**Kick-off: spraying octocopter**

Plant-protection contractors ask us for a way to treat terraces, single trees and trial plots that are too steep for a tractor and unpleasant with a knapsack. We will offer an electric octocopter with a spraying module. We expect to sell 40 a year, at a middle price for professional equipment.

**What it must do**
- Carry a 5 kg filled module with 2.5 litres of liquid.
- Hover for 0.28 hours (about 17 minutes) at full load, on 2,000 W from a 44.4 V supply that suits our customers' chargers.
- Give at least twice its take-off weight in thrust, and still land under control with one rotor stopped.
- Weigh less than 25 kg at take-off, to stay in its licence class.
- Let the pilot set the dose in flight from 0.6 to 0.8 L/min. It must not drip when spraying stops, and the rest of the tank must drain without a hose being undone.

**Transport and handling**
- In flight it may measure 2.4 m over everything.
- For the van it must stand on its own gear in a bay 1.5 m high and 0.9 m square. One person makes it ready by hand, without tools.
- Batteries are changed in the field. One movement of the hand must make all drives dead.

**Loads and surroundings**
- Count a hard landing as 3.5 g.
- It works outdoors, in dust and in its own drifting spray. Parts that the liquid touches must stand common crop chemicals.

**Interface**
- Our payloads hang on four M4 screws in a 200 x 150 mm rectangle. Keep that pattern.

**Making**
We are a small aircraft workshop with machining, sheet-metal, tube and printing equipment. Outside suppliers offer mouldings, castings, extrusions, welding, electronics and finishes.

# The design

**What the brief means in newtons**

I plan on 16.5 kg dry, so 19 kg with the liquid, or 186 N. Twice that over eight rotors is 47 N each; I size for 60 N. A 3.5 g landing puts 19 x 9.81 x 3.5 = 652 N into the gear and 85 N on the tank from its liquid.

**Eight discs inside 2.4 m**

1. *One flat ring of rotors.* Four arms with rotors in pairs would save four folds. At the span limit, though, the largest discs that fit would reach to about 235 mm from the centre, where a brace has to stand, and each root would carry two rotors. With eight arms and 22 inch propellers the motors lie about 800 mm from the mast. The discs clear each other by about 50 mm, and the span is 2.15 m.
2. *Direct drive.* Hover takes about 0.55 N m at 3,500 rpm, full thrust 1.4 N m at 5,500 rpm. A 160 rpm/V outrunner turns 7,100 rpm unloaded at 44.4 V and is rated for 0.9 N m, with 1.4 N m peak. Peak current is 1.4 / 0.06 = 23 A, behind a 30 A fuse and a 40 A controller.

**Arms that fold but do not hang on their lock pins**

3. *Fold upward.* An arm with its blade reaches over 900 mm from a pivot 372 mm high, so folded down it would meet the ground. Each arm turns 80° up to a stop.
4. *Brace every arm.* Unbraced, 60 N at 631 mm gives 38 N m. On a lock pin 20 mm from the pivot that is 1.9 kN, and 0.16 mm of pin play becomes 5 mm at the motor. A stay from a mast head at 650 mm has a lever of 179 mm about the pivot, so it is pushed with 60 x 631 / 179 = 212 N. An 8 x 1.5 mm tube of 7075 buckles at about 550 N. With the head at 500 mm the lever would be 103 mm and the push 367 N.
5. *Push from above, not wires from below.* Wires would be lighter, but they would cross the battery's way in and the space round the module. The stays end 445 mm from the mast, inside the circle of the blade tips at 517 mm.
6. *A ring of links.* Eight links join the collars and keep the arms evenly spaced. They do not stop all eight from swaying round together; the root forks do that.
7. *Arm tube 28 x 1 mm, 6061.* At the collar 60 N x 357 mm / 553 mm³ = 39 MPa, or some 80 MPa at the edge of the rivet hole. Carbon would be lighter. I take aluminium because we can saw, drill and rivet it ourselves, and pay in mass.

**A hub that opens downward**

8. *Two 2 mm plates, 50 mm apart,* hold eight milled root brackets. The stays push the mast up with 8 x 98 = 780 N. Four pillars under its foot pass this to a 3 mm hatch as well as to the upper plate.
9. *The distribution board rides on that hatch.* Its plugs stand up through bays in the upper plate, within reach. The price is that the packs, the tray with the module, the board's plugs and main leads, and the mast's four foot screws must all come off before the board does.

**Batteries above, liquid below**

10. *Two 22.2 V, 16 Ah packs in series* lie on a tray under the hub and slide in from the nose. They hold 710 Wh; four fifths of that at 2,000 W lasts 0.28 h. Either nose plug opens the series circuit and cuts every drive. A 150 A fuse lies in the bridge between the packs.
11. *The module hangs under the tray* on the 200 x 150 pattern. A polyethylene tank lies on foam in a sheet-metal box. Its filler stands out ahead of the hub, so nobody pours over the packs.
12. *Gear:* two hoops of 16 x 1.5 mm tube, skids, and side rails between the legs. A quarter of the landing load, 163 N, bends the hoop at the outer saddle with 163 x 81 / 227 = 58 MPa. The whole load straight under one leg gives 233 MPa, close to the yield of 240 MPa, and at 20.5 kg 251 MPa, past it. Sponge sleeves stand 3.5 mm proud of the plastic tees and touch the ground before them.

**One nozzle, no drip, no leftovers**

13. *A 1 mm hollow-cone nozzle* sits 620 mm from the mast, under a rotor, so the downwash carries the spray. With an assumed flow factor of 0.6, 2 to 5 bar gives 0.57 to 0.89 L/min. The 1.5 m of 2.5 mm bore costs about another 1 bar; the pump gives up to 8.5. The pilot sets the pump's speed through the flight controller, and with it the dose.
14. *A solenoid valve* after the pump and a 0.7 bar check valve at the nozzle stop the drip.
15. *The long hose is the drain,* behind a cock that is shut in flight. It reaches over the skid into a can, and the pump empties the tank through it. At 670 mm it would hang about 315 mm below the skids in flight, touch down first, and could catch in a tree or under a skid and pull the craft over. So it is 330 mm long. Some 310 mm of that hangs free from a tail 336 mm above the skids' underside, so its end stays about 25 mm above that underside however it hangs. Over a can's rim 200 mm high it still reaches up to 280 mm sideways, and the skid's outer edge is 60 mm away. The short hose is breather and overflow, and ends below the packs.
16. *The line strainer opens by hand.* At 10 bar its bowl is pushed off with 1 MPa x 638 mm² = 640 N, which an M27 thread carries. The O-ring seals radially, so tightness does not depend on the hand.

**Making 40 a year**

- Hub plates, hatch, pod floors: laser-cut 6061 sheet, anodised.
- Battery tray, box, lid: laser-cut and bent 5052, which takes tight bends.
- Brackets, sockets, collars, motor seats, hose block: milled; inside corners have cutter radii. No casting tool pays at 320 of a kind.
- Clevises, mast foot, strainer bowl: turned.
- Arms, mast, stays, links, rails: sawn tube, drilled or tapped in jigs.
- Hoops and lance: bent in temper T4, then aged to T6.
- Cowls and tees: printed in ASA. Spray head: printed in red resin.
- Tank: rotomoulded, for a cheap mould and a hollow snout in one piece.
- Bought: motors, propellers, controllers, packs, pump, valves, hoses, plugs, pins, fasteners.

**Cables and hoses**

Each arm's red, black and signal leads run inside its tube, with slack standing over the hub for the fold. The sixth arm also carries the 4 mm spray feed. Rubber bushes and edging line the arms' ends and their leads' windows in the upper plate. One round plug parts the module's wiring.

**Assembly**

1. Screw brackets, saddles, hoops and skids to the lower plate.
2. Build each arm on the bench, bolt it in and lock it.
3. Fit the upper plate with avionics, fuse and hose block.
4. Raise the hatch with the board, fit the mast foot, connect the leads and erect the mast.
5. Pin stays and links, and set their lengths until the motors lie in one plane.
6. Hang tray, lid and fitted-out box; connect hoses.
7. Strap in the packs. Propellers go on last.

**To fold:** pull the link pins and swing the links along their arms; pull the stay pins and lift the stays; turn each blade along its arm, pull the lock pin, raise the arm and pin it again.

**Check against the brief**

- Payload 5 kg, 2.5 litres, four M4 on 200 x 150: met; at 3.5 g the module pulls with 172 N, 43 N on each screw.
- Thrust: met for seconds, 480 / 186 = 2.6 times. The eight motors then draw 8 x 23 = 184 A, more than the 150 A fuse carries for long. If it opened in flight the craft would fall, so the flight controller is set to allow more than 150 A for 5 s at most, and then to turn all eight motors down together to 150 A. The plugs carry 250 A for 10 s; the fuse is ordered by its maker's curve, to carry 184 A for well over 5 s. At 150 A that leaves 480 x (150 / 184)^(2/3) = 420 N, 2.1 times the weight at 20.5 kg; so thin a margin counts as met only once the thrust at 150 A and the mass are measured.
- One rotor stopped: its opposite turns the same way. With both idle, the four of the other hand may give only half thrust, or the craft spins. That leaves 2 x 60 + 4 x 30 = 240 N, 1.2 times the weight at 20.5 kg; how the controller shares out the thrust has to be worked out, then tested.
- Take-off mass: met, 19 kg estimated. A sum by groups comes nearer 20.5 kg, so the first craft must be weighed; thrust would still be 2.4 times for seconds.
- Hover 0.28 h on 2,000 W: not met by the sum of masses, and still to be tested. It holds only at 19 kg, with a fifth left in the packs; at 20.5 kg it is about 15 minutes. So 1.5 kg must come out of the craft; where it can be saved has to be worked out.
- 44.4 V: met, 2 x 22.2 V in series. Whether the customers' chargers take the packs singly is to be asked.
- Span: met, 2.15 m.
- Van bay: met, about 1.3 m high and 0.7 m square with the lance.
- By hand, without tools: met, but there are 24 pins and a fixed order.
- Dose: to be tested; calculated at 0.57 to 0.89 L/min.
- Drip: to be tested. Draining without undoing a hose: met, but for the little that the pickup can't reach, which is to be measured.
- One pulled plug makes the drives dead: met. Battery change in the field: met, once plugs and straps are undone.
- 3.5 g landing: the hoops hold when it lands level. On one leg they can bend at 20.5 kg; a 2 mm wall would bring that down to 207 MPa, but isn't in the model yet. The tees and the sleeves are to be drop-tested.
- Dust, spray and chemicals: to be tested. Solvents can swell the polyurethane and silicone lines, and copper sprays attack the aluminium strainer head and hose block; these materials must be cleared for the chemicals used, or changed. The motors are open and have no seals, and the power board is bare; both need coating, and the motors sealed bearings.
- Middle price: not costed; parts and hours must be added up before release.

Still open: a tree can still catch the loose end of either hose and pull at the craft, so both ends need a clip on the gear; the tank has no baffles, and how its sloshing disturbs the flight has to be worked out; one nozzle off the centre line covers a narrow strip, and the buyer must say whether that will do.

To the buyer: the saving in mass is not yet in the model that follows. We will not release the craft until it is in. If the 1.5 kg cannot all be saved, would 15 minutes of hover be enough for you?

design.py (build123d, millimetres) builds the pieces and their assembly, and ends with product, the parts list, where each made piece names the folder of its shop programs. Its other words: bodies: what moves as one, the first standing still; joins: how the copies of a body hold; joints: a tree, each at 0 in the pose drawn; stops: copies that meet at the end of a range; cables: drawn only; order: each copy with the way it comes from, and how far; show: about six seconds of the product at work; yearly: how many are made in a year; spec: the ratings, loads, sizes and flows of such a product; drives: what moves each axis; tools: tool points with their payload; balances: it walks, flies, swims or balances. Part 1 of 4:

FILE: design.py
"""Braced octocopter with a spraying module, on the ground with its arms spread. The nose points to -x."""

import math

from build123d import *


# Layout. Heights count from the underside of the skids.
ARMS = 8
ARM_STEP = 360 / ARMS
QUARTERS = (45, 135, 225, 315)
BEARINGS = [ARM_STEP * (k + 0.5) for k in range(ARMS)]
DIHEDRAL = 12
MOTOR_LEAN = 5  # inward
PIVOT_R, PIVOT_Z = 176, 372  # the folding axis of an arm
FOLD = 80  # upward, so that the folded craft stands on its skids
TUBE_Z = -20  # the tube's axis lies under the pivot
REACH = 633  # from the pivot along the arm to the motor's axis
COLLAR_AT = 276
BLADE_ANGLES = [76, 52, 0, 80, 76, 46, -32, -10]  # from each arm's outward line
LANCE_ARM = 5

# Screws: clearance hole, tap drill, pitch
CLEAR = {3: 3.4, 4: 4.5}
TAP_DRILL = {3: 2.5, 4: 3.3, 5: 4.2, 6: 5.0}
PITCH = {3: 0.5, 4: 0.7, 5: 0.8, 6: 1.0}
G8, G8_PITCH, G8_DRILL = 9.73, 0.907, 8.8  # G1/8
G4, G4_PITCH, G4_DRILL = 13.16, 1.337, 11.8  # G1/4
SLIT = 1.5
LEAD_IN = 0.5
RIVET_HOLE = 3.1
SMALL_CORNER, BIG_CORNER = 2.6, 6.5  # inside corners that the cutters leave

PLATE_T = 2
LOWER_Z = 333  # underside of the lower plate
HUB_GAP = 50
FLOOR_Z = LOWER_Z + PLATE_T
UPPER_Z = FLOOR_Z + HUB_GAP
DECK_Z = UPPER_Z + PLATE_T
HUB_FLAT, HUB_EDGE = 175, 167  # from the mast to the rim between the arms, and at them
BRACKET_SCREWS = [(r, side * 19.5) for r in (130, 151) for side in (1, -1)]
BRACKET_DOWELS = [(140.5, side * 19.5) for side in (1, -1)]
DOWEL_D, DOWEL_L, DOWEL_HOLE = 3, 8, 3.1
LEAD_WINDOW = (86, 118, 26)  # upper plate, under each arm's leads: from, to, wide
PLUG_BAY, SPOKE_W = (44, 76), 16  # upper plate: the board's plugs stand up through four bays
LIGHT_WINDOW, LIGHT_CORNER = (84, 118, 34), 8  # lower plate
SIDE_WINDOW = (128, 160, 36)  # both plates, abeam
PILLAR_R, PILLAR_STUD = 36, 8  # four pillars tie the mast's foot to the hatch
PILLARS = [(PILLAR_R * math.cos(math.radians(a)), PILLAR_R * math.sin(math.radians(a))) for a in QUARTERS]
MAST_WAY = 12
HATCH_R, HATCH_SCREW_R, HATCH_EAR = 74, 82, 12  # the board comes out downward on its hatch
HATCH_T = 3
HATCH_Z = LOWER_Z - HATCH_T
EDGING_T, EDGING_LIP = 0.8, 1.5  # round the leads' windows
EDGE_STRIP_L = 80  # on the lower plate's edge where the feed comes back up
GROMMET_HOLE, GROMMET_BORE = 16, 12

# Root bracket, about the pivot
BRACKET_W, FORK_W = 45, 33.2
BRACKET_BACK, WALL_FACE, WALL_T = -51, -8, 5
CHEEK_R, CHEEK_DROP, CHEEK_BACK = 27, 10, -7.5  # its arc runs from so many degrees below level to behind the pivot
PIVOT_D, PIVOT_PLAY = 5, 0.04
LOCK_R, LOCK_D, LOCK_HOLE, LOCK_PULL = 20, 5, 5.1, 52  # one pin locks the arm, spread or folded
WALL_WINDOW = (-33, -11, 22)  # from, to, wide
CHEEK_WINDOW = (-31, -12, 24, 22)  # x, z, long, high
BRACKET_THREAD = 8

# Root socket, about the pivot
SOCKET_D, SOCKET_END, SOCKET_BLOCK, SOCKET_SHOULDER = 33, 46, 8, 26
TUBE_START, SOCKET_WAY, BUSH_L = -5, 24, 4
HEEL_R, RIB_W = 9, 16
PINCH_AT, PINCH_Z, SPOT_FACE = (32, 41), -0.5, 8
ROOT_RIVET_AT = 36

# Arm tube and collar
TUBE_D, TUBE_WALL = 28, 1
BORE_D = TUBE_D + 0.05  # clamps before they are drawn shut
COLLAR_D, COLLAR_L, COLLAR_FLAT = 35, 14, 17
LUG_T, LUG_HOLE = 4, 4.1
STAY_EYE = 24  # over the tube's axis
EAR_Y, EAR_R = 22.2, 6
PINCH_W, COLLAR_PINCH = 12, 21.5
PINCH_R = 4
COLLAR_RIVET = 45  # degrees from the top

# Pod, about the crossing of the tube's and the motor's axes
POD_TILT = DIHEDRAL - MOTOR_LEAN
CUP_D, CUP_WALL, CUP_BOTTOM = 80, 2, -22
SEAT_Z, SEAT_T = 4, 3
PAD_FACE, PAD_W, PAD_TOP, PAD_BACK, PAD_INSIDE = -39, 36, 13, -35, -30
STUB_END, TUBE_STOP = -85, -42
STUB_SLIT, STUB_SLIT_L = 2.5, 24
POD_WAY, POD_WAY_DROP = 18, 4
POD_RIVET_AT = -56
BOSS_R, BOSS_D = 35, 7
BOSS_ANGLES = (30, 150, 210, 330)
SEAT_HOLE, SEAT_VENT, SEAT_VENT_R = 16, 14, 22.5
INSIDE_R = 4  # the cutter's corner
COWL_ROWS = [(43, -23.5), (44, -14), (43.3, 0), (41, 16), (38.2, 27), (35.8, 34)]  # radius, height
COWL_WALL, COWL_RIB, COWL_SCREW_R, COWL_SCREW_Z = 1.6, 8, 42.5, -6
COWL_SCREW_ANGLES, COWL_RIB_ANGLES = (30, 330), (30, 120, 240, 330)
POD_FLOOR_T = 1.5
VENT_D, VENTS = 8.4, [(u, side * 26) for u in (-14, 0, 14) for side in (1, -1)]
LAMP_AT, LAMP_D, LAMP_HOLE, LAMP_STEM = 29, 16, 8.2, 8
CLAMP_D, CLAMP_L, CLAMP_PINCH = 39, 10, 23.5
CLAMP_BORE = SOCKET_D + 0.05
TUBE_L = REACH + TUBE_STOP - TUBE_START

# Motor 6015 and propeller 22 x 7.2, inside
MOTOR_D, MOTOR_H, MOTOR_BASE_D, MOTOR_BASE_T = 66, 35, 56, 5
STATOR_D, STATOR_Z, STACK_H, STEM_D = 60, 11, 15, 24
SLOTS, SLOT_MOUTH, COIL_W = 24, 1.6, 4
MAGNETS, MAGNET_W, AIR_GAP = 28, 5.2, 0.3
MOTOR_PCD, PROP_PCD = 30, 20
SHAFT_D, RACE_D, RACE_W, RACE_AT = 10, 19, 5, (3, 23)  # two bearings 6800
PROP_HUB_D, PROP_HUB_H, PROP_CAP_T = 30, 8, 2
BLADE = [(9, 22, 0, 6.6, 4), (30, 27, 12, 5.2, 4.2), (60, 43, 21, 4.6, 6), (100, 52, 17, 4.2, 6), (150, 47, 12, 3.4, 6),
         (200, 37, 9, 2.6, 6), (250, 24, 7, 1.7, 6), (272, 14, 6.5, 1.1, 6), (279, 6, 6, 0.7, 6)]  # radius, chord, twist, thickness, height
ESC, ESC_AT = (44, 28, 13), -1.5

# Mast, stays and links
MAST_D, MAST_WALL, MAST_TOP = 22, 1.5, 674
MAST_BORE = MAST_D + 0.1
FOOT_FLANGE_D, FOOT_FLANGE_T = 84, 4
FOOT_D, FOOT_H, FOOT_TAPER, FOOT_TIP_D, FOOT_SEAT = 32, 90, 14, 25, 20
FOOT_BOLT = 50  # over the deck
HEAD_Z, HEAD_D, HEAD_PIN_R = 650, 30, 30
HEAD_BELOW, HEAD_STAR, HEAD_ABOVE, LUG_TIP = 4.5, 9, 28, 5  # about the stays' pins
HEAD_RIM_D = 51  # the lifted stays stop on it
HEAD_BOLT = 17
CAP_D, CAP_TOP, CAP_ROUND = 34, 700, 6
CAP_BORE, CAP_ROOM = HEAD_D + 0.1, 36
CAP_Z = HEAD_Z + HEAD_STAR
GNSS_D, GNSS_H = 26, 14
ROD_D, ROD_BORE, STUD, ROD_THREAD = 8, 5, 6, 18
STAY_L, LINK_L = 426, 261
CLEVIS_D, CLEVIS_L, STUD_L = 10, 18, 15
CLEVIS_SLOT, CLEVIS_THROAT, PIN_D = 4.2, 7.5, 4
STUD_RELIEF, STUD_RELIEF_D = 2, 4.6
PIN_PULL, STAY_LIFT, LINK_SWING = 18, 114, 114
LANYARD_D = 0.8

# Landing gear
LEG_D, LEG_WALL, HOOP_X, HOOP_Z, HOOP_R = 16, 1.5, 110, 323, 48
SKID_Y, SKID_Z, SPLAY = 200, 8, 6.5
SKID_TAIL, SKID_FLAT, SKID_R, SKID_KICK, SKID_TIP = 283, 505, 100, 18, 36
RAIL_D, RAIL_WALL, RAIL_UP = 12, 1, 130  # along the leg from the skid's axis
TEE_WALL, TEE_PLAY, TEE_SEAT = 3.5, 0.25, 12
FOOT_TEE_L, FOOT_TEE_H, RAIL_TEE_L, RAIL_TEE_H = 28, 38, 24, 32
TEE_BOLT, TEE_FLAT = 24, {LEG_D: 10.4, RAIL_D: 8}  # from a tube's axis to the seat of its cross bolt
SLEEVE_D, SLEEVE_L, SLEEVE_AT = 30, 64, 157  # the sleeves stand proud of the tees, and take the landing
SADDLE_L, SADDLE_T, SADDLE_SCREW, SADDLE_DROP, SADDLE_GAP = 32, 10, 12, 17, 0.5
SADDLES = [(x, y) for x in (HOOP_X, -HOOP_X) for y in (-114, -16, 16, 114)]
LEG_L = (HOOP_Z - SKID_Z) / math.cos(math.radians(SPLAY)) - HOOP_R * math.tan(math.radians(45 - SPLAY / 2)) - TEE_SEAT
HOOP_BAR = 2 * (SKID_Y - (LEG_L + TEE_SEAT) * math.sin(math.radians(SPLAY)) - HOOP_R * math.cos(math.radians(SPLAY)))
HOOP_PATH = [(LEG_L, 90 - SPLAY), (HOOP_BAR, 90 - SPLAY), (LEG_L, 0)]  # straight, then the bend after it
SKID_PATH = [(SKID_FLAT, SKID_KICK), (SKID_TIP, 0)]
RAIL_L = 2 * (HOOP_X - TEE_SEAT)

# Batteries
TRAY_Z, TRAY_ENDS, TRAY_W = 264, (-128, 118), 244
POST_L = HOOP_Z - SADDLE_DROP - TRAY_Z - PLATE_T
PACK, PACK_Y, PAD_T = (244, 84, 42), 65, 2
STOP_W, STOP_H, STOP_BEND = 40, 16, 2  # a tab behind each pack
STRAP_X, STRAP_W, STRAP_T = 58, 25, 1.2
TRAY_WINDOWS = [(0, 70, 56), (-98, 22, 40), (98, 22, 40)]  # under each pack: x, long, wide
MAIN_X, MAIN_Y = -154, 17.5
MAIN_PLUGS = [(MAIN_X, MAIN_Y), (MAIN_X, -MAIN_Y)]
QS8, QS8_SCREW, QS8_PIN = (15, 30), 13, 7.5
BRIDGE_WAYS = [(MAIN_X, side * (MAIN_Y + QS8_PIN)) for side in (1, -1)]  # up through the deck to the fuse
FUSE, FUSE_X, FUSE_SCREW = (16, 52, 16), -118, 20  # the main fuse in its holder

# Spraying module
BOX, BOX_X, BOX_Z, BOX_T = (280, 174, 100), -20, 159, 1
BEND_R, CORNER_GAP, CORNER_RELIEF = 1, 0.3, 2.5
LID_PLAY, LID_FLANGE, LID_FLANGE_END = 0.3, 16, 96
LID_SCREWS, LID_SCREW_DROP = (-122, -18, 86), 10
HANGERS = [(x, y) for x in (100, -100) for y in (75, -75)]  # payload face 200 x 150, M4
CLINCH_HOLE, HANGER_D, HANGER_L = 4.2, 7.1, 7  # an M3 clinch nut, an M4 clinch standoff
SWITCH_AT, SWITCH_CUT = (-106, 55), (19.2, 13)  # along the box and over its floor, as all that follow
PILOT_AT, PILOT_HOLE, PILOT_L = (-80, 55), 5, 14
AERIAL_AT, AERIAL_L, AERIAL_HOLE = (-27, 22), 158, 6.5
COUPLER_AT, GX16, GX16_HOLE, GX16_L = (86, 54), 16, 16.2, 40  # the module's plug, in the right wall
TANK, TANK_X, TANK_Z, TANK_R, TANK_WALL = (209, 160, 92), -28.5, 4, 10, 3
TANK_FRONT, TANK_REAR = TANK_X - TANK[0] / 2, TANK_X + TANK[0] / 2
TANK_NOTCH = (66, 28)  # room for the switch
TANK_PAD, TANK_PADS = (30, 100, 4), (-62, 35)
SIDE_PAD, SIDE_PADS, FRONT_PAD = (30, 30, 8), (-30, 45), (20, 26)  # along the sides; across and up the front
SNOUT_W, SNOUT_TOP, SNOUT_FLOOR, SNOUT_SLOPE = 70, 84, 45, 8  # it brings the filler out ahead of the hub
SNOUT_R, SNOUT_ROOT, SNOUT_PLAY = 6, 3, 4
NECK_X, NECK_D, NECK_TOP, NECK_ROOT, FILL_D = -195, 52, 104, 1.5, 42
BREATHER_X, BREATHER_HOLE = 60, 8
PUMP_AT, PUMP, PUMP_HEAD = (106, 35), (48, 96, 52), 38  # centre; wide, long, high
PUMP_FEET = [(x, y) for x in (16, -16) for y in (20, -36)]
PORT_X, PORT_Z, PORT_BORE, BARB_L = 16, 18, 5.2, 20
OUTLET_Y, OUTLET_HOLE = -60, 14
VALVE_Z, VALVE_D, VALVE_L = 86, 24, 44
PICKUP, PICKUP_X, PICKUP_BARB, SINKER_L = (9, 6), -80, 12, 40  # it lies forward, where the liquid runs in flight
ELBOW, ELBOW_STEM, ELBOW_STEM_D = 14, 22, 10

# Strainer and hose block
STRAINER_AT = (137, 104)
STRAINER_Z, STRAINER_H, STRAINER_R, STRAINER_NOSE = 229, 30, 17, 57
STRAINER_SCREW, STRAINER_ROOM = (-50, 9), 17
BOWL_D, BOWL_H, BOWL_NECK_D, BOWL_NECK_H, BOWL_WALL = 38, 57, 33, 11, 3
BOWL_SHOULDER, BOWL_ROUND = 4, 6
BOWL_THREAD, BOWL_PITCH, BOWL_THREAD_L, BOWL_BORE = 27, 1.5, 11, 21
BOWL_ROOT, BOWL_RELIEF, BOWL_TOP = 24.5, 3.15, 12  # the thread's relief is the O-ring's groove
FLUTES, FLUTE_D, FLUTE_DEEP, FLUTE_L = 8, 12, 2, 36  # a grip for wet fingers
FLUTE_R = (BOWL_D + FLUTE_D) / 2 - FLUTE_DEEP
MESH_L, GALLERY_D = 52, 6
SEAL_D, SEAL_CORD = 24, 2.5  # the bowl's O-ring
SEAL_BORE, SEAL_DEEP, SEAL_TAPER = 28.5, 3.5, 30  # it seals in a counterbore of the head, behind a tapered lead-in
BLOCK_X, BLOCK_Y, BLOCK_Z = (156, 185), (-37, 37), 339  # about the line between the two rear right arms
BLOCK_KNEE, BLOCK_STEP, BLOCK_TOP = 366, -11, 172
BLOCK_DROOP, OUTLET_Z, GALLERY_X, GALLERY_Z = 20, 351, 166, 357
LONG_Y, SHORT_Y, FEED_Y = 1, 25, -11
BLOCK_SCREWS = [(163, -16), (163, 16)]
LONG_HOSE, SHORT_HOSE, PUMP_HOSE, RISER = (16, 10), (24, 16), (11, 7), (10, 7)  # outside, bore
BAND_T, BAND_W, BAND_EAR = 0.6, 7, 6  # the hose clamps' strip, and the ear that is folded in it
LONG_WAY = [(247, -8, 273), (269, -28, 197), (295, -52, 96), (307, -61, 50)]  # too short to hang below the skids
SHORT_WAY = [(244, 25, 298), (268, 25, 218), (291, 25, 104)]
COCK_L, COCK_BALL, COCK_BORE, COCK_STEM, COCK_TURN = 22, 10, 6, 4, 90  # it shuts the long hose, which drains the tank

# Lance and spray head
LANCE_D, LANCE_WALL, LANCE_R, LANCE_TOP = 8, 1.5, 16, -20
LANCE_VENT = (-14, 26)
LANCE_FOOT_T, LANCE_FOOT_EAR, LANCE_PINCH, LANCE_BORE = 8, 4.5, 7.5, 8.1
LANCE_FOOT_ANGLES = BOSS_ANGLES[1:3]  # two of the floor's screws hold the foot
KNEE_AT = 0.31  # where the cord is tied, as a share of the lance's length
LANCE_PATH = [(14, -63), (129, 73), (64, -160), (52, 36), (83, 0)]
SPRAY_BACK = 66  # from the lance's end to the head
SPRAY_CROWN, SPRAY_DROP, SPRAY_WALL, SPRAY_BOSS = 23, 29, 2, (15, 22)
SPRAY_BOWL = (-62, [(20, 0), (20, 30), (25, 34), (25, 56), (19, 68), (9, 72)])  # degrees from the lance's underside; radius, length
SPRAY_SPOUT = (42, [(19, 0), (16, 50), (22, 53), (22, 64), (18, 68), (9, 68)])
SPRAY_MOUTH, SPRAY_WINDOW = 13, (14, 6)  # the spout is open; the feed comes in under the lance
NOZZLE_OUT, NOZZLE_DROP, NOZZLE_BOSS, JET = 32, 58, 23, 1  # plumb under the bowl, from the crown's centre
INSERT_D, INSERT_L, WEEP = 17, 10, 3  # rain drains beside the insert
HOLDER_HEX, HOLDER_L, HOLDER_GRIP = 6, 24, 11
FEED, FEED_R, FEED_FIT = (4, 2.5), 12, (15, 13)  # outside and bore; least bend; the fittings as PUSH_FIT
EXIT_BACK, EXIT_ANGLE, EXIT_D = 8, 35, 5  # where the feed leaves the lance
UNION_Z, UNION_TURN, UNION_D, UNION_LEG, UNION_GRIP = -4, 240, 9, 15, 11  # the elbow in the pod
FEED_SIDE, TAIL_HEX = 3, 6
PUSH_FIT = (24, 21)  # the riser's fittings: high, and how deep the tube goes in

# Electrics
BOARD_R, BOARD_T, BOARD_LIFT, BOARD_HOLE = 72, 2, 30, 4.3
BOARD_Z = LOWER_Z + BOARD_LIFT
PILLAR_L = UPPER_Z - BOARD_Z - BOARD_T
PLUG_R, XT60, SOCKET_H, PLUG_H = 63, (8.2, 22), 10, 24  # XT60 with two signal pins
XT30, MR30, POD_SOCKET_X, POD_SOCKET_H, POD_PLUG_H = (5.4, 14), (5.4, 12), -3, 7, 10  # the speed controller's supply and phases
POWER_PINS, SIGNAL_PINS = (-7, 0.2), [(-1.5, 7), (1.5, 7)]
OUTLET_BEARINGS = BEARINGS + [0]  # the ninth feeds the spraying module
MAIN_PADS, MAIN_HOLE, PIN_HOLE = [(-65, 7.5), (-65, -7.5)], 4.4, 4.5
TERMINAL_D, TERMINAL_H = 9, 10
LUG, LUG_BARREL = (10, 1.5), (8, 20)  # ring: across, thick; barrel: across, reach
HEADER, HEADER_AT = (9, 28), (0, 52)
CONTROLLER, CONTROLLER_X, DAMPER_D, DAMPER_H = (62, 42, 17), 121, 8, 8
DAMPER_WAIST, DAMPER_STUD = 5, 8  # the controller floats at 30 Hz, half the rotors' rate in hover
DAMPERS = [(CONTROLLER_X + x, y) for x in (36, -36) for y in (14, -14)]
RECEIVER, RECEIVER_R, RECEIVER_BEARING = (26, 46, 14), 110, 315
BUTTON_AT, BUTTON_HOLE = (0, -104), 12.2
RADIO, SMA = (8, 28, 46), 6.35

UP = (Align.CENTER, Align.CENTER, Align.MIN)
DOWN = (Align.CENTER, Align.CENTER, Align.MAX)
CUT = Mode.SUBTRACT


def polar(radius, degrees):
    return radius * math.cos(math.radians(degrees)), radius * math.sin(math.radians(degrees))


def aim(at, way, across=None):
    """A place at a point, its z along a way."""
    return Location(Plane(at, x_dir=across, z_dir=way))


def each(frames, *places):
    """Every place in every frame, frame by frame."""
    return [frame * place for frame in frames for place in places]


def bent(path, radius, start=(0, 0, 0), heading=(1, 0, 0), toward=(0, 1, 0)):
    """The centre line of a tube with bends in one plane; a positive bend goes to the side given."""
    at, way, side, edges = Vector(start), Vector(heading), Vector(toward), []
    turn = Axis((0, 0, 0), way.cross(side))
    for straight, angle in path:
        edges.append(Edge.make_line(at, at + way * straight))
        at += way * straight
        if angle:
            spoke = side * -math.copysign(radius, angle)
            edges.append(Edge.make_three_point_arc(at, at - spoke + spoke.rotate(turn, angle / 2), at - spoke + spoke.rotate(turn, angle)))
            at, way, side = edges[-1] @ 1, way.rotate(turn, angle), side.rotate(turn, angle)
    return Wire(edges)


def piped(line, outside, bore):
    with BuildPart() as pipe:
        with BuildSketch(Plane(line @ 0, z_dir=line % 0)):
            Circle(outside / 2)
            Circle(bore / 2, mode=CUT)
        sweep(path=line)
    return pipe.part


def tube(outside, bore, length):
    with BuildPart() as piece:
        Cylinder(outside / 2, length, align=UP)
        Cylinder(bore / 2, length, align=UP, mode=CUT)
    return piece.part


def turned(outline):
    """A solid about z from its half section: radius, height."""
    with BuildPart() as piece:
        with BuildSketch(Plane.XZ):
            Polygon(*outline, align=None)
        revolve(axis=Axis.Z)
    return piece.part


def tapped(size, depth):
    """A blind tapped hole from z = 0 down, drilled three pitches deeper."""
    core, deep = TAP_DRILL[size] / 2, depth + 3 * PITCH[size]
    return turned([(0, 0), (0, -deep - 0.6 * core), (core, -deep), (core, -depth), (size / 2, -depth), (size / 2, 0)])


def drilled(size, depth):
    return turned([(0, 0), (0, -depth - 0.3 * size), (size / 2, -depth), (size / 2, 0)])


def mouth(size):
    """The lead-in of a bore that starts at z = 0 and runs down."""
    return turned([(0, 0), (0, -LEAD_IN), (size / 2, -LEAD_IN), (size / 2 + LEAD_IN, 0)])


# ---------------------------------------------------------------- hub

def hub_outline():
    with BuildSketch() as outline:
        RegularPolygon(HUB_FLAT, ARMS, major_radius=False, rotation=ARM_STEP / 2)
        RegularPolygon(HUB_EDGE, ARMS, major_radius=False, mode=Mode.INTERSECT)
        fillet(outline.vertices(), 8)
        with PolarLocations(0, ARMS, BEARINGS[0]), Locations(*BRACKET_SCREWS):
            Circle(CLEAR[3] / 2, mode=CUT)
        start, end, wide = SIDE_WINDOW
        with PolarLocations((start + end) / 2, 2, 90):
            RectangleRounded(end - start, wide, 8, mode=CUT)
    return outline.sketch


def make_lower_plate():
    start, end, wide = LIGHT_WINDOW
    with BuildPart() as plate:
        with BuildSketch():
            add(hub_outline())
            with PolarLocations((start + end) / 2, 2, 90), Locations((0, 0)):
                RectangleRounded(end - start, 3 * wide, LIGHT_CORNER, mode=CUT)
            with PolarLocations((start + end) / 2, 4, 45):
                RectangleRounded(end - start, wide, LIGHT_CORNER, mode=CUT)
            Circle(HATCH_R, mode=CUT)
            with PolarLocations(HATCH_SCREW_R, ARMS, BEARINGS[0]):
                Circle(CLINCH_HOLE / 2, mode=CUT)
            with PolarLocations(0, ARMS, BEARINGS[0]), Locations(*BRACKET_DOWELS):
                Circle(DOWEL_HOLE / 2, mode=CUT)
            with Locations(*[(x + side * SADDLE_SCREW, y) for x, y in SADDLES for side in (1, -1)]):
                Circle(CLEAR[3] / 2, mode=CUT)
            with Locations(*MAIN_PLUGS):  # QS8 panel sockets
                RectangleRounded(QS8[0] + 0.8, QS8[1] + 0.8, 1, mode=CUT)
                with GridLocations(2 * QS8_SCREW, 1, 2, 1):
                    Circle(CLEAR[3] / 2, mode=CUT)
            with Locations(Location(STRAINER_AT, ARM_STEP)), Locations((8, 0)):  # notch for the riser's fitting
                SlotOverall(38, 22, mode=CUT)
        extrude(amount=PLATE_T)
    return plate.part


def make_hatch():
    with BuildPart() as hatch:
        with BuildSketch() as plan:
            Circle(HATCH_R)
            with PolarLocations(HATCH_SCREW_R - HATCH_EAR / 2, ARMS, BEARINGS[0]):
                SlotCenterToCenter(HATCH_EAR, HATCH_EAR)
            fillet(plan.vertices().filter_by(lambda v: abs(v.Y) > 1 and math.hypot(v.X, v.Y) < HATCH_R + 0.1), 4)
            Circle(PILLAR_R / 2, mode=CUT)
            with Locations(*PILLARS):
                Circle(CLEAR[4] / 2, mode=CUT)
            with PolarLocations(HATCH_SCREW_R, ARMS, BEARINGS[0]):
                Circle(CLEAR[3] / 2, mode=CUT)
        extrude(amount=HATCH_T)
    return hatch.part


def lead_window(inset=0):
    start, end, wide = LEAD_WINDOW
    with BuildSketch() as window, Locations(((start + end) / 2, 0)):
        RectangleRounded(end - start - 2 * inset, wide - 2 * inset, 5 - inset)
    return window.sketch


def plug_bays():
    with BuildSketch() as bays:
        Circle(PLUG_BAY[1])
        Circle(PLUG_BAY[0], mode=CUT)
        with PolarLocations(PLUG_R, 4, QUARTERS[0]):
            Rectangle(PLUG_R, SPOKE_W, mode=CUT)
        fillet(bays.vertices().filter_by(lambda v: abs(v.Y) > 1), 4)
    return bays.sketch


def make_upper_plate():
    with BuildPart() as plate:
        with BuildSketch():
            add(hub_outline())
            with PolarLocations(0, ARMS, BEARINGS[0]):
                add(lead_window(), mode=CUT)
            add(plug_bays(), mode=CUT)
            with Locations(*PILLARS):
                Circle(CLEAR[4] / 2, mode=CUT)
            with Locations(*[Location(polar(sum(SIDE_WINDOW[:2]) / 2, a), a) for a in (135, 225, 315)]):
                RectangleRounded(SIDE_WINDOW[1] - SIDE_WINDOW[0], SIDE_WINDOW[2], 8, mode=CUT)
            Circle(PILLAR_R / 2, mode=CUT)
            with Locations(*BRIDGE_WAYS):
                Circle(GROMMET_HOLE / 2, mode=CUT)
            with Locations(*DAMPERS, (FUSE_X, FUSE_SCREW), (FUSE_X, -FUSE_SCREW)):
                Circle(CLEAR[3] / 2, mode=CUT)
            with Locations(BUTTON_AT):
                Circle(BUTTON_HOLE / 2, mode=CUT)
            with Locations(Location((0, 0), ARM_STEP)), Locations(*BLOCK_SCREWS):
                Circle(CLEAR[4] / 2, mode=CUT)
        extrude(amount=PLATE_T)
    return plate.part


LOCK_HOLES = [polar(LOCK_R, DIHEDRAL + fold) for fold in (0, FOLD)]


def bracket_side():
    bottom, top = FLOOR_Z - PIVOT_Z, UPPER_Z - PIVOT_Z
    nose, ear = polar(CHEEK_R, -CHEEK_DROP), (CHEEK_BACK, math.sqrt(CHEEK_R ** 2 - CHEEK_BACK ** 2))
    with BuildSketch() as side:
        with BuildLine():
            Polyline(ear, (CHEEK_BACK, top), (BRACKET_BACK, top), (BRACKET_BACK, bottom), (WALL_FACE, bottom), nose)
            RadiusArc(nose, ear, -CHEEK_R)
        make_face()
        fillet(side.vertices().filter_by(lambda v: v.X > 0 or v.Y > top + 1), 4)
        with Locations(CHEEK_WINDOW[:2]):
            RectangleRounded(*CHEEK_WINDOW[2:], 7, mode=CUT)
    return side.sketch


def make_root_bracket():
    """Two cheeks and a wall, on which the socket stops at both ends of its fold."""
    bottom, top = FLOOR_Z - PIVOT_Z, UPPER_Z - PIVOT_Z
    low, high, wide = WALL_WINDOW
    with BuildPart() as bracket:
        extrude(Plane.XZ * bracket_side(), amount=BRACKET_W / 2, both=True)
        with Locations(aim((WALL_FACE, 0, 0), (1, 0, 0), (0, 1, 0)), aim((WALL_FACE - WALL_T, 0, 0), (-1, 0, 0), (0, 1, 0))):
            Box(FORK_W, 2 * HUB_GAP, -BRACKET_BACK, align=UP, mode=CUT)
        with BuildSketch(Plane.YZ.offset(WALL_FACE)), Locations((0, (low + high) / 2)):
            RectangleRounded(wide, high - low, 7)
        extrude(amount=-WALL_T, mode=CUT)
        with Locations(Rot(90, 0, 0)):
            Cylinder(PIVOT_D / 2, BRACKET_W, mode=CUT)
            with Locations(*LOCK_HOLES):
                Cylinder(LOCK_HOLE / 2, BRACKET_W, mode=CUT)
        with Locations(*[aim((r - PIVOT_R, y, bottom), (0, 0, -1)) for r, y in BRACKET_DOWELS]):
            add(drilled(DOWEL_D, DOWEL_L - 1), mode=CUT)
        with Locations(*[aim((r - PIVOT_R, y, z), (0, 0, way)) for r, y in BRACKET_SCREWS for z, way in ((top, 1), (bottom, -1))]):
            add(tapped(3, BRACKET_THREAD), mode=CUT)
    return bracket.part


# ---------------------------------------------------------------- arm

def socket_back(z):
    """Where the socket's back lies at a height: flat on the bracket's wall."""
    return WALL_FACE / math.cos(math.radians(DIHEDRAL)) + z * math.tan(math.radians(DIHEDRAL))


def socket_top(x):
    """Where its top lies: flat on the same wall when the arm is folded."""
    lean = math.radians(DIHEDRAL + FOLD - 90)
    return -WALL_FACE / math.cos(lean) - x * math.tan(lean)


def socket_side():
    bottom, heel = TUBE_Z - SOCKET_D / 2, polar(-WALL_FACE / math.cos(math.radians(FOLD / 2)), 180 - DIHEDRAL - FOLD / 2)
    with BuildSketch() as side:
        Polygon(heel, (socket_back(bottom), bottom), (SOCKET_END, bottom), (SOCKET_END, socket_top(SOCKET_END)), align=None)
        fillet(side.vertices().sort_by_distance(heel)[0], HEEL_R)
    return side.sketch


def socket_end(width):
    """The barrel with a rib on it."""
    with BuildSketch() as end:
        with Locations((0, TUBE_Z)):
            Circle(SOCKET_D / 2)
            Rectangle(width, SOCKET_D, align=(Align.CENTER, Align.MIN))
        if width < SOCKET_D:
            fillet(end.vertices().filter_by(lambda v: TUBE_Z + 1 < v.Y < 0), BIG_CORNER)
    return end.sketch


def make_root_socket():
    with BuildPart() as socket:
        extrude(Plane.YZ.offset(SOCKET_SHOULDER) * socket_end(RIB_W), amount=SOCKET_END - SOCKET_SHOULDER)
        extrude(Plane.YZ.offset(SOCKET_BLOCK) * socket_end(SOCKET_D), amount=SOCKET_SHOULDER - SOCKET_BLOCK)
        with Locations((SOCKET_BLOCK, 0, 0)):
            Box(SOCKET_END, SOCKET_D, 3 * SOCKET_D, align=(Align.MAX, Align.CENTER, Align.CENTER))
        extrude(Plane.XZ * socket_side(), amount=SOCKET_D, both=True, mode=Mode.INTERSECT)
        with Locations(aim((SOCKET_END, 0, TUBE_Z), (1, 0, 0))):
            Cylinder(BORE_D / 2, SOCKET_END - TUBE_START, align=DOWN, mode=CUT)
            Cylinder(SOCKET_WAY / 2, 2 * SOCKET_END, align=DOWN, mode=CUT)
            add(mouth(BORE_D), mode=CUT)
        with Locations((0, 0, TUBE_Z)):
            Box(3 * SOCKET_END, SLIT, 2 * SOCKET_D, align=UP, mode=CUT)
        with Locations(Rot(90, 0, 0)):
            Cylinder(PIVOT_D / 2, SOCKET_D, mode=CUT)
            with Locations((LOCK_R, 0)):
                Cylinder(LOCK_HOLE / 2, SOCKET_D, mode=CUT)
        with Locations(*[aim((x, 0, PINCH_Z), (0, 1, 0)) for x in PINCH_AT]):
            Cylinder(CLEAR[4] / 2, RIB_W / 2, align=UP, mode=CUT)
            Cylinder(2, RIB_W / 2, align=DOWN, mode=CUT)
            with Locations((0, 0, RIB_W / 2)):
                Cylinder(SPOT_FACE / 2, RIB_W / 2, align=UP, mode=CUT)
        with Locations(aim((ROOT_RIVET_AT, 0, TUBE_Z), (0, 0, -1))):
            Cylinder(RIVET_HOLE / 2, SOCKET_D, align=UP, mode=CUT)
    return socket.part


COLLAR_RIVET_WAY = (0, *polar(1, 90 - COLLAR_RIVET))
TUBE_RIVETS = [(ROOT_RIVET_AT - TUBE_START, (0, 0, -1)), (REACH + POD_RIVET_AT - TUBE_START, (0, 0, 1)), (COLLAR_AT - TUBE_START, COLLAR_RIVET_WAY)]


def make_arm_tube():
    """Three rivets place and clock socket, seat and collar."""
    with BuildPart() as arm:
        with BuildSketch(Plane.YZ):
            Circle(TUBE_D / 2)
            Circle(TUBE_D / 2 - TUBE_WALL, mode=CUT)
        extrude(amount=TUBE_L)
        with Locations(*[aim((x, 0, 0), way) for x, way in TUBE_RIVETS]):
            Cylinder(RIVET_HOLE / 2, TUBE_D, align=UP, mode=CUT)
    return arm.part


def ring_end(outside, pinch, flat=None, lug=0):
    """A clamp ring seen along its bore, with the lug of its pinch screw below."""
    with BuildSketch() as end:
        Circle(outside / 2)
        if flat:
            Rectangle(2 * flat, outside, mode=Mode.INTERSECT)
        Rectangle(PINCH_W, pinch + PINCH_R, align=(Align.CENTER, Align.MAX))
        if lug:
            Rectangle(LUG_T, lug, align=(Align.CENTER, Align.MIN))
        fillet(end.vertices().filter_by(lambda v: abs(v.X) < PINCH_W and math.hypot(v.X, v.Y) < outside / 2 + 0.1), SMALL_CORNER)
    return end.sketch


def pinched(ring, bore, length, pinch):
    """Bores and slits a ring, and gives it an M3 pinch screw."""
    with BuildPart() as clamp:
        add(ring)
        with Locations(aim((length / 2, 0, 0), (1, 0, 0)), aim((-length / 2, 0, 0), (-1, 0, 0))):
            Cylinder(bore / 2, length, align=DOWN, mode=CUT)
            add(mouth(bore), mode=CUT)
        Box(length, SLIT, 2 * pinch, align=DOWN, mode=CUT)
        with Locations(aim((0, 0, -pinch), (0, 1, 0))):
            Cylinder(CLEAR[3] / 2, PINCH_W / 2, align=UP, mode=CUT)
            Cylinder(1.5, PINCH_W / 2, align=DOWN, mode=CUT)
    return clamp.part


def ears_plan():
    with BuildSketch() as plan:
        SlotOverall(2 * (EAR_Y + EAR_R), 2 * EAR_R, rotation=90)
    return plan.sketch


def make_arm_collar():
    """The stay's lug on top; a level ear for a link at each side. The spring pin is tight in its ear, so that a link stays where it is put."""
    with BuildPart() as collar:
        extrude(Plane.YZ * ring_end(COLLAR_D, COLLAR_PINCH, COLLAR_FLAT, STAY_EYE), amount=COLLAR_L / 2, both=True)
        with Locations(aim((0, 0, STAY_EYE), (0, 1, 0))):
            Cylinder(COLLAR_L / 2, LUG_T)
            Cylinder(LUG_HOLE / 2, LUG_T, mode=CUT)
        extrude(Rot(0, DIHEDRAL, 0) * ears_plan(), amount=LUG_T / 2, both=True)
        for y, size in ((EAR_Y, LUG_HOLE), (-EAR_Y, PIN_D)):
            with Locations(Rot(0, DIHEDRAL, 0) * Pos(0, y)):
                Cylinder(size / 2, LUG_T, mode=CUT)
        with Locations(aim((0, 0, 0), COLLAR_RIVET_WAY)):
            Cylinder(RIVET_HOLE / 2, COLLAR_D, align=UP, mode=CUT)
    return pinched(collar.part, BORE_D, COLLAR_L, COLLAR_PINCH)


def make_pod_clamp():
    with BuildPart() as ring:
        extrude(Plane.YZ * ring_end(CLAMP_D, CLAMP_PINCH), amount=CLAMP_L / 2, both=True)
    return pinched(ring.part, CLAMP_BORE, CLAMP_L, CLAMP_PINCH)


def seat_plan(pad_end):
    with BuildSketch() as plan:
        Circle(CUP_D / 2)
        Rectangle(-pad_end, PAD_W, align=(Align.MAX, Align.CENTER))
        fillet(plan.vertices().filter_by(lambda v: pad_end + 1 < v.X < 0), BIG_CORNER)
    return plan.sketch


def seat_room():
    with BuildSketch() as room:
        Circle(CUP_D / 2 - CUP_WALL)
        with Locations((PAD_INSIDE, 0)):
            Rectangle(CUP_D, CUP_D, align=(Align.MAX, Align.CENTER), mode=CUT)
        with Locations(*[Location(polar(BOSS_R + CUP_WALL, a), a) for a in BOSS_ANGLES]):
            SlotOverall(BOSS_D + 2 * CUP_WALL, BOSS_D, mode=CUT)
        offset(amount=-INSIDE_R - 0.5)
        offset(amount=INSIDE_R + 0.5)
    return room.sketch


def make_motor_seat():
    """A cup that carries the motor and holds its controller, with a slit stub for the tube."""
    along = Rot(0, -POD_TILT, 0)
    with BuildPart() as seat:
        extrude(Plane.XY.offset(CUP_BOTTOM) * seat_plan(STUB_END), amount=PAD_TOP - CUP_BOTTOM)
        with Locations((PAD_BACK, 0, SEAT_Z)):
            Box(CUP_D, CUP_D, PAD_TOP, align=(Align.MIN, Align.CENTER, Align.MIN), mode=CUT)
        with Locations(along * aim((PAD_FACE, 0, 0), (-1, 0, 0), (0, 1, 0))):
            Box(CUP_D, CUP_D, CUP_D, align=UP, mode=CUT)
            Cylinder(SOCKET_D / 2, PAD_FACE - STUB_END, align=UP)
        extrude(Plane.XY.offset(CUP_BOTTOM) * seat_room(), amount=SEAT_Z - SEAT_T - CUP_BOTTOM, mode=CUT)
        with Locations(along * aim((STUB_END, 0, 0), (-1, 0, 0))):
            Cylinder(BORE_D / 2, TUBE_STOP - STUB_END, align=DOWN, mode=CUT)
            add(mouth(BORE_D), mode=CUT)
        with Locations(along * aim((STUB_END, 0, -POD_WAY_DROP), (-1, 0, 0))):
            Cylinder(POD_WAY / 2, PAD_INSIDE + 4 - STUB_END, align=DOWN, mode=CUT)
        with Locations(along * Pos(POD_RIVET_AT, 0, 0)):
            Cylinder(RIVET_HOLE / 2, SOCKET_D, align=UP, mode=CUT)
        with BuildSketch(Plane.XY.offset(-PAD_TOP)), Locations((STUB_END, 0)):
            SlotOverall(2 * STUB_SLIT_L, STUB_SLIT)
        extrude(amount=CUP_BOTTOM, mode=CUT)
        with BuildSketch(Plane.XY.offset(SEAT_Z)):
            Circle(SEAT_HOLE / 2)
            with PolarLocations(SEAT_VENT_R, 4):
                Circle(SEAT_VENT / 2)
            with PolarLocations(MOTOR_PCD / 2, 4, 45):  # the motor's face: four M4
                Circle(CLEAR[4] / 2)
        extrude(amount=-SEAT_T, mode=CUT)
        with Locations(*[aim((*polar(BOSS_R, a), CUP_BOTTOM), (0, 0, -1)) for a in BOSS_ANGLES]):
            add(tapped(3, 8), mode=CUT)
        with Locations(*[aim((*polar(CUP_D / 2, a), COWL_SCREW_Z), (*polar(1, a), 0)) for a in COWL_SCREW_ANGLES]):
            Cylinder(1.5, CUP_D / 2 - BOSS_R + BOSS_D, align=DOWN, mode=CUT)
    return seat.part


def cowl_body(inset):
    rows = [(r - inset, z) for r, z in COWL_ROWS]
    with BuildPart() as body:
        with BuildSketch(Plane.XZ):
            with BuildLine():
                Spline(*rows)
                Polyline(rows[-1], (0, rows[-1][1]), (0, rows[0][1]), rows[0])
            make_face()
        revolve(axis=Axis.Z)
    return body.part


def make_cowl():
    """Four ribs centre it on the seat."""
    bottom = COWL_ROWS[0][1]
    with BuildPart() as room:
        add(cowl_body(COWL_WALL))
        with BuildSketch(Plane.XY.offset(bottom)):
            with Locations(*[Location(polar(CUP_D / 2, a), a) for a in COWL_RIB_ANGLES]):
                Rectangle(10, COWL_RIB)
            Circle(CUP_D / 2 + 0.2, mode=CUT)
        extrude(amount=2 * -bottom, mode=CUT)
    with BuildPart() as cowl:
        add(cowl_body(0))
        add(room.part, mode=CUT)
        with BuildSketch(Plane.YZ.offset(PAD_INSIDE)), Locations((0, PAD_TOP + 1)):
            RectangleRounded(PAD_W + 5, CUP_D, 1.5, align=(Align.CENTER, Align.MAX))
        extrude(amount=PAD_INSIDE, mode=CUT)
        with Locations(*[aim((*polar(COWL_SCREW_R, a), COWL_SCREW_Z), (*polar(1, a), 0)) for a in COWL_SCREW_ANGLES]):
            Cylinder(CLEAR[3] / 2, 10, mode=CUT)
            Cylinder(3.3, 5, align=UP, mode=CUT)
    return cowl.part


def make_pod_floor():
    """The controller's heat sink."""
    with BuildPart() as floor:
        with BuildSketch():
            Circle(CUP_D / 2 - 0.2)
            with Locations((PAD_BACK, 0)):
                Rectangle(CUP_D, CUP_D, align=(Align.MAX, Align.CENTER), mode=CUT)
            with Locations(*[polar(BOSS_R, a) for a in BOSS_ANGLES]):
                Circle(CLEAR[3] / 2, mode=CUT)
            with Locations(*VENTS):
                Circle(VENT_D / 2, mode=CUT)
            with Locations((LAMP_AT, 0)):
                Circle(LAMP_HOLE / 2, mode=CUT)
        extrude(amount=POD_FLOOR_T)
    return floor.part


def make_propeller_cap():
    with BuildPart() as cap:
        with BuildSketch():
            Circle(PROP_HUB_D / 2)
            Circle(3, mode=CUT)
            with PolarLocations(PROP_PCD / 2, 4, 45):
                Circle(CLEAR[3] / 2, mode=CUT)
        extrude(amount=PROP_CAP_T)
    return cap.part


# ---------------------------------------------------------------- mast, stays and links

FOOT_OUTLINE = [(FOOT_FLANGE_D / 2, 0), (FOOT_FLANGE_D / 2, FOOT_FLANGE_T), (FOOT_D / 2 + 4, FOOT_FLANGE_T), (FOOT_D / 2, FOOT_FLANGE_T + 4),
                (FOOT_D / 2, FOOT_H - FOOT_TAPER), (FOOT_TIP_D / 2, FOOT_H)]
MAST_Z = DECK_Z + FOOT_SEAT
MAST_BOLTS = [DECK_Z + FOOT_BOLT - MAST_Z, HEAD_Z + HEAD_BOLT - MAST_Z]
MAST_CLEAR = MAST_D - 2 * MAST_WALL


def make_mast_foot():
    with BuildPart() as foot:
        add(turned([(MAST_CLEAR / 2, 0), *FOOT_OUTLINE, (MAST_BORE / 2 + LEAD_IN, FOOT_H), (MAST_BORE / 2, FOOT_H - LEAD_IN), (MAST_BORE / 2, FOOT_SEAT), (MAST_CLEAR / 2, FOOT_SEAT)]))
        with Locations(*PILLARS):
            Cylinder(CLEAR[4] / 2, FOOT_FLANGE_T, align=UP, mode=CUT)
        with Locations(aim((0, 0, FOOT_BOLT), (0, 1, 0))):
            Cylinder(LUG_HOLE / 2, FOOT_D + 1, mode=CUT)
    return foot.part


def make_mast():
    with BuildPart() as mast:
        add(tube(MAST_D, MAST_CLEAR, MAST_TOP - MAST_Z))
        with Locations(*[aim((0, 0, z), (0, 1, 0)) for z in MAST_BOLTS]):
            Cylinder(LUG_HOLE / 2, MAST_D + 1, mode=CUT)
    return mast.part


def head_star():
    with BuildSketch() as star:
        Circle(HEAD_D / 2)
        with PolarLocations(0, ARMS, BEARINGS[0]):
            Rectangle(HEAD_PIN_R + LUG_TIP, LUG_T, align=(Align.MIN, Align.CENTER))
        fillet(star.vertices().filter_by(lambda v: math.hypot(v.X, v.Y) < HEAD_D / 2 + 0.1), 3)
    return star.sketch


def make_mast_head():
    """Eight lugs under a rim. The spring pins are tight in their eyes, so that a lifted stay stays up."""
    with BuildPart() as head:
        extrude(Plane.XY.offset(-HEAD_BELOW) * head_star(), amount=HEAD_BELOW + LUG_TIP)
        with Locations((0, 0, LUG_TIP)):
            Cylinder(HEAD_RIM_D / 2, HEAD_STAR - LUG_TIP, align=UP)
        Cylinder(HEAD_D / 2, HEAD_ABOVE, align=UP)
        with Locations(aim((0, 0, -HEAD_BELOW), (0, 0, -1))):
            Cylinder(MAST_BORE / 2, MAST_TOP - HEAD_Z + HEAD_BELOW, align=DOWN, mode=CUT)
            add(mouth(MAST_BORE), mode=CUT)
        Cylinder(MAST_WAY / 2, HEAD_ABOVE, align=UP, mode=CUT)
        with PolarLocations(HEAD_PIN_R, ARMS, BEARINGS[0]), Locations(Rot(90, 0, 0)):
            Cylinder(PIN_D / 2, LUG_T, mode=CUT)
        with Locations(aim((0, 0, HEAD_BOLT), (0, 1, 0))):
            Cylinder(LUG_HOLE / 2, HEAD_D + 1, mode=CUT)
    return head.part


def make_mast_cap():
    """The satellite aerial's dome."""
    with BuildPart() as cap:
        Cylinder(CAP_D / 2, CAP_TOP - CAP_Z, align=UP)
        fillet(cap.edges().sort_by(Axis.Z)[-1], CAP_ROUND)
        Cylinder(CAP_BORE / 2, CAP_ROOM, align=UP, mode=CUT)
        with Locations(aim((0, 0, HEAD_BOLT - HEAD_STAR), (0, 1, 0))):
            Cylinder(CLEAR[4] / 2, CAP_D + 1, mode=CUT)
    return cap.part


def rod(length):
    """A tube, tapped M6 at both ends."""
    with BuildPart() as piece:
        add(tube(ROD_D, ROD_BORE, length))
        with Locations((0, 0, ROD_THREAD / 2), (0, 0, length - ROD_THREAD / 2)):
            Cylinder(STUD / 2, ROD_THREAD, mode=CUT)
    return piece.part


def make_stay():
    return rod(STAY_L)


def make_link():
    return rod(LINK_L)


def make_clevis():
    """About its pin, which lies along y; the stud points to +z."""
    r, end = CLEVIS_D / 2, CLEVIS_L + STUD_L
    with BuildPart() as clevis:
        with BuildSketch(Plane.XZ):
            with BuildLine():
                RadiusArc((0, -r), (r, 0), -r)
                Polyline((r, 0), (r, CLEVIS_L), (STUD_RELIEF_D / 2, CLEVIS_L), (STUD_RELIEF_D / 2, CLEVIS_L + STUD_RELIEF), (STUD / 2, CLEVIS_L + STUD_RELIEF),
                         (STUD / 2, end - 0.8), (STUD / 2 - 0.8, end), (0, end), (0, -r))
            make_face()
        revolve(axis=Axis.Z)
        with Locations((0, 0, CLEVIS_THROAT)):
            Box(CLEVIS_D, CLEVIS_SLOT, 2 * CLEVIS_D, align=DOWN, mode=CUT)
        with Locations(Rot(90, 0, 0)):
            Cylinder(PIN_D / 2, 2 * CLEVIS_D, mode=CUT)
    return clevis.part


# ---------------------------------------------------------------- landing gear

LEG_WAY = (0, *polar(1, 90 - SPLAY))
HOOP_START = (0, -SKID_Y + TEE_SEAT * LEG_WAY[1], SKID_Z + TEE_SEAT * LEG_WAY[2])
HOOP_TOWARD = (0, LEG_WAY[2], -LEG_WAY[1])
LEG_HOLES = [TEE_BOLT - TEE_SEAT, RAIL_UP - TEE_SEAT]


def hoop_holes():
    """On the outside of each leg, where the tees' bolts enter."""
    near = [Vector(HOOP_START) + Vector(LEG_WAY) * up - Vector(HOOP_TOWARD) * LEG_D / 2 for up in LEG_HOLES]
    return [Rot(0, 0, turn) * aim(at, -Vector(HOOP_TOWARD)) for turn in (0, 180) for at in near]


def make_hoop():
    """Two legs and the bar between them."""
    with BuildPart() as hoop:
        add(piped(bent(HOOP_PATH, HOOP_R, HOOP_START, LEG_WAY, HOOP_TOWARD), LEG_D, LEG_D - 2 * LEG_WALL))
        with Locations(*hoop_holes()):
            Cylinder(CLEAR[3] / 2, 3 * LEG_D, mode=CUT)
    return hoop.part


def skid_line():
    return bent(SKID_PATH, SKID_R, (SKID_TAIL, 0, 0), (-1, 0, 0), (0, 0, 1))


SKID_ENDS = [aim(skid_line() @ 0, -(skid_line() % 0)), aim(skid_line() @ 1, skid_line() % 1)]


def make_skid():
    with BuildPart() as skid:
        add(piped(skid_line(), LEG_D, LEG_D - 2 * LEG_WALL))
        with Locations(*[aim((x, 0, 0), (0, 1, 0)) for x in (HOOP_X, -HOOP_X)]):
            Cylinder(CLEAR[3] / 2, LEG_D + 1, mode=CUT)
    return skid.part


RAIL_HOLES = [TEE_BOLT - TEE_SEAT, RAIL_L - TEE_BOLT + TEE_SEAT]


def make_side_rail():
    with BuildPart() as rail:
        add(tube(RAIL_D, RAIL_D - 2 * RAIL_WALL, RAIL_L))
        with Locations(*[aim((0, 0, z), (0, 1, 0)) for z in RAIL_HOLES]):
            Cylinder(CLEAR[3] / 2, RAIL_D + 1, mode=CUT)
    return rail.part


def tee_end(size, wall):
    """A sleeve seen along its bore, with flats for its cross bolt."""
    with BuildSketch() as end:
        Circle(size / 2 + wall)
        Rectangle(2 * size, 2 * TEE_FLAT[size], mode=Mode.INTERSECT)
    return end.sketch


def tee(length, branch, height):
    """A sleeve along x for a leg or skid, with a socket along z; a bolt crosses each."""
    with BuildPart() as body:
        extrude(Rot(0, 90, 0) * tee_end(LEG_D, TEE_WALL), amount=length / 2, both=True)
        extrude(tee_end(branch, TEE_WALL - 0.5), amount=height)
        with Locations(*[aim((0, 0, z), (0, 1, 0)) for z in (0, TEE_BOLT)]):
            Cylinder(CLEAR[3] / 2, 2 * LEG_D, mode=CUT)
        with Locations(aim((length / 2, 0, 0), (1, 0, 0)), aim((-length / 2, 0, 0), (-1, 0, 0))):
            Cylinder((LEG_D + TEE_PLAY) / 2, length, align=DOWN, mode=CUT)
            add(mouth(LEG_D + TEE_PLAY), mode=CUT)
        with Locations((0, 0, height)):
            Cylinder((branch + TEE_PLAY) / 2, height - TEE_SEAT, align=DOWN, mode=CUT)
            add(mouth(branch + TEE_PLAY), mode=CUT)
    return body.part


def make_foot_tee():
    return tee(FOOT_TEE_L, LEG_D, FOOT_TEE_H)


def make_rail_tee():
    return tee(RAIL_TEE_L, RAIL_D, RAIL_TEE_H)


def make_skid_sleeve():
    return tube(SLEEVE_D, LEG_D - 0.4, SLEEVE_L)


def saddle_side(height):
    """Half of a clamp on the hoop's bar."""
    with BuildSketch() as side:
        with Locations((0, SADDLE_GAP / 2)):
            Rectangle(SADDLE_L, height - SADDLE_GAP / 2, align=(Align.CENTER, Align.MIN))
        Circle(LEG_D / 2, mode=CUT)
    return side.sketch

def make_saddle():
    with BuildPart() as saddle:
        extrude(Plane.XZ * saddle_side(LOWER_Z - HOOP_Z), amount=SADDLE_T / 2, both=True)
        with GridLocations(2 * SADDLE_SCREW, 1, 2, 1):
            Cylinder(CLEAR[3] / 2, SADDLE_DROP, align=UP, mode=CUT)
    return saddle.part


def make_saddle_cap():
    """Its middle thread carries a post of the tray."""
    with BuildPart() as cap:
        extrude(Plane.XZ * saddle_side(SADDLE_DROP), amount=SADDLE_T / 2, both=True)
        with GridLocations(2 * SADDLE_SCREW, 1, 2, 1):
            Cylinder(1.5, SADDLE_DROP, align=UP, mode=CUT)
        Cylinder(2, SADDLE_DROP, align=UP, mode=CUT)
    return cap.part


STOP_X = PACK[0] / 2 - STOP_BEND  # where the tabs' bends begin


def tray_plan():
    with BuildSketch() as plan:
        with Locations((sum(TRAY_ENDS) / 2, 0)):
            RectangleRounded(TRAY_ENDS[1] - TRAY_ENDS[0], TRAY_W, 8)
        with GridLocations(1, 2 * PACK_Y, 1, 2):
            Rectangle(STOP_X, STOP_W, align=(Align.MIN, Align.CENTER))
        with Locations(*SADDLES):
            Circle(CLEAR[4] / 2, mode=CUT)
        with Locations(*[(BOX_X + x, y) for x, y in HANGERS]):
            Circle(HANGER_D / 2, mode=CUT)
        for y in (PACK_Y, -PACK_Y):
            with Locations((0, y)), GridLocations(2 * STRAP_X, PACK[1] + STRAP_T, 2, 2):
                SlotOverall(STRAP_W + 5, 3, mode=CUT)
            for x, long, wide in TRAY_WINDOWS:
                with Locations((x, y)):
                    RectangleRounded(long, wide, 6, mode=CUT)
        RectangleRounded(2 * (HOOP_X - 14), 26, 8, mode=CUT)
    return plan.sketch


def make_battery_tray():
    """The packs are pushed in from the nose, up to two bent tabs."""
    corner = STOP_BEND + PLATE_T
    with BuildSketch() as stop, Locations((STOP_X, corner)):
        Circle(corner)
        Circle(STOP_BEND, mode=CUT)
        Rectangle(corner, corner, align=(Align.MIN, Align.MAX), mode=Mode.INTERSECT)
        with Locations((STOP_BEND, 0)):
            Rectangle(PLATE_T, STOP_H - corner, align=(Align.MIN, Align.MIN))
    with BuildPart() as tray:
        extrude(tray_plan(), amount=PLATE_T)
        for y in (PACK_Y, -PACK_Y):
            extrude(Plane.XZ.offset(y) * stop.sketch, amount=STOP_W / 2, both=True)
    return tray.part


def make_battery_pad():
    with BuildPart() as pad:
        with BuildSketch():
            RectangleRounded(2 * STRAP_X + STRAP_W, PACK[1] - 4, 4)
            RectangleRounded(*TRAY_WINDOWS[0][1:], 6, mode=CUT)
        extrude(amount=PAD_T)
    return pad.part


# ---------------------------------------------------------------- spraying module, about the middle of the box's underside

VALVE_X = PUMP_AT[0] + PORT_X
STRAINER_X = STRAINER_AT[0] - BOX_X


def channel(width, height, legs=1):
    """The section of a sheet with both edges bent up (or down, with legs = -1), its outside at 0."""
    with BuildSketch() as section:
        with Locations((0, legs * height)):
            RectangleRounded(width, 2 * height, BEND_R + BOX_T)
            RectangleRounded(width - 2 * BOX_T, 2 * (height - BOX_T), BEND_R, mode=CUT)
        with Locations((0, legs * height / 2)):
            Rectangle(width, height, mode=Mode.INTERSECT)
    return section.sketch


def box_holes():
    """Each wall's holes: where along the box or across it, how high, diameter."""
    lid = [(x, BOX[2] - LID_SCREW_DROP, CLEAR[3]) for x in LID_SCREWS]
    strainer = [(VALVE_X, VALVE_Z, G4 + 0.34), (STRAINER_X + STRAINER_SCREW[0], STRAINER_Z - BOX_Z + STRAINER_SCREW[1], CLEAR[3])]
    return {"left": lid + [(*PILOT_AT, PILOT_HOLE)], "right": lid + strainer + [(*COUPLER_AT, GX16_HOLE)], "rear": [(*AERIAL_AT, AERIAL_HOLE)]}


def snout_notch():
    """In the front wall, open at the top: across the box, and up."""
    with BuildSketch() as notch, Locations((0, SNOUT_FLOOR - SNOUT_ROOT)):
        RectangleRounded(SNOUT_W + 2 * SNOUT_PLAY, BOX[2], SNOUT_R, align=(Align.CENTER, Align.MIN))
    return notch.sketch


def make_box():
    """An open tub with four walls; the corners are left open and drain it."""
    long, wide, high = BOX
    corner = BEND_R + BOX_T
    with BuildPart() as box:
        extrude(Plane.YZ * channel(wide, high), amount=long / 2 - BOX_T - CORNER_GAP, both=True)
        with BuildSketch():  # the floor ends where the end walls' bends begin
            with GridLocations(long, 1, 2, 1):
                Rectangle(2 * corner, wide)
        extrude(amount=BOX_T, mode=CUT)
        extrude(Plane.XZ * channel(long, high), amount=wide / 2 - BOX_T - CORNER_GAP, both=True)
        with GridLocations(long, wide, 2, 2):
            Box(2 * (corner + CORNER_RELIEF), 2 * (corner + CORNER_RELIEF), corner + CORNER_RELIEF, align=UP, mode=CUT)
        holes = box_holes()
        for side, name in ((-1, "left"), (1, "right")):
            for x, z, d in holes[name]:
                with Locations(aim((x, side * wide / 2, z), (0, 1, 0))):
                    Cylinder(d / 2, 4 * BOX_T, mode=CUT)
        for y, z, d in holes["rear"]:
            with Locations(aim((long / 2, y, z), (1, 0, 0))):
                Cylinder(d / 2, 4 * BOX_T, mode=CUT)
        extrude(Plane.YZ.offset(-long / 2) * snout_notch(), amount=BOX_T, mode=CUT)
        with Locations((SWITCH_AT[0], -wide / 2, SWITCH_AT[1])):
            Box(SWITCH_CUT[0], 4 * BOX_T, SWITCH_CUT[1], mode=CUT)
        with Locations(*[(PUMP_AT[0] + x, PUMP_AT[1] + y) for x, y in PUMP_FEET]):
            Cylinder(CLEAR[3] / 2, BOX_T, align=UP, mode=CUT)
    return box.part


LID_L, LID_W = BOX[0] - 2 * (BOX_T + LID_PLAY), BOX[1] - 2 * BOX_T
LID_TAIL_W = LID_W - 2 * (BEND_R + BOX_T + 0.5)


def lid_holes():
    return [(x, y, CLEAR[4]) for x, y in HANGERS] + [(BREATHER_X, 0, 2 * BREATHER_HOLE)]


def make_box_lid():
    """About its top face. The flanges stop short of the valve."""
    with BuildPart() as lid:
        extrude(Plane.YZ.offset(-LID_L / 2) * channel(LID_W, LID_FLANGE, -1), amount=LID_L / 2 + LID_FLANGE_END)
        Box(LID_L, LID_TAIL_W, BOX_T, align=DOWN)
        for x, y, d in lid_holes():
            with Locations((x, y)):
                Cylinder(d / 2, BOX_T, align=DOWN, mode=CUT)
        with Locations(*[aim((x, 0, -LID_SCREW_DROP), (0, 1, 0)) for x in LID_SCREWS]):
            Cylinder(CLINCH_HOLE / 2, LID_W, mode=CUT)
    return lid.part


def tank_snout(inset):
    """Its floor slopes, so that it drains back into the tank."""
    floor = Plane((TANK_FRONT, 0, SNOUT_FLOOR), z_dir=Vector(0, 0, 1).rotate(Axis.Y, SNOUT_SLOPE))
    with BuildPart() as snout:
        with BuildSketch(Plane.XY.offset(SNOUT_TOP - inset)), Locations((NECK_X, 0)):
            Circle(SNOUT_W / 2 - inset)
            Rectangle(TANK_FRONT + TANK_R - NECK_X, SNOUT_W - 2 * inset, align=(Align.MIN, Align.CENTER))
        extrude(amount=-SNOUT_TOP)
        split(bisect_by=floor.offset(inset))
        fillet(snout.edges().filter_by(lambda e: e.center().X < TANK_FRONT).filter_by(Axis.Z, reverse=True), SNOUT_R - inset)
    return snout.part
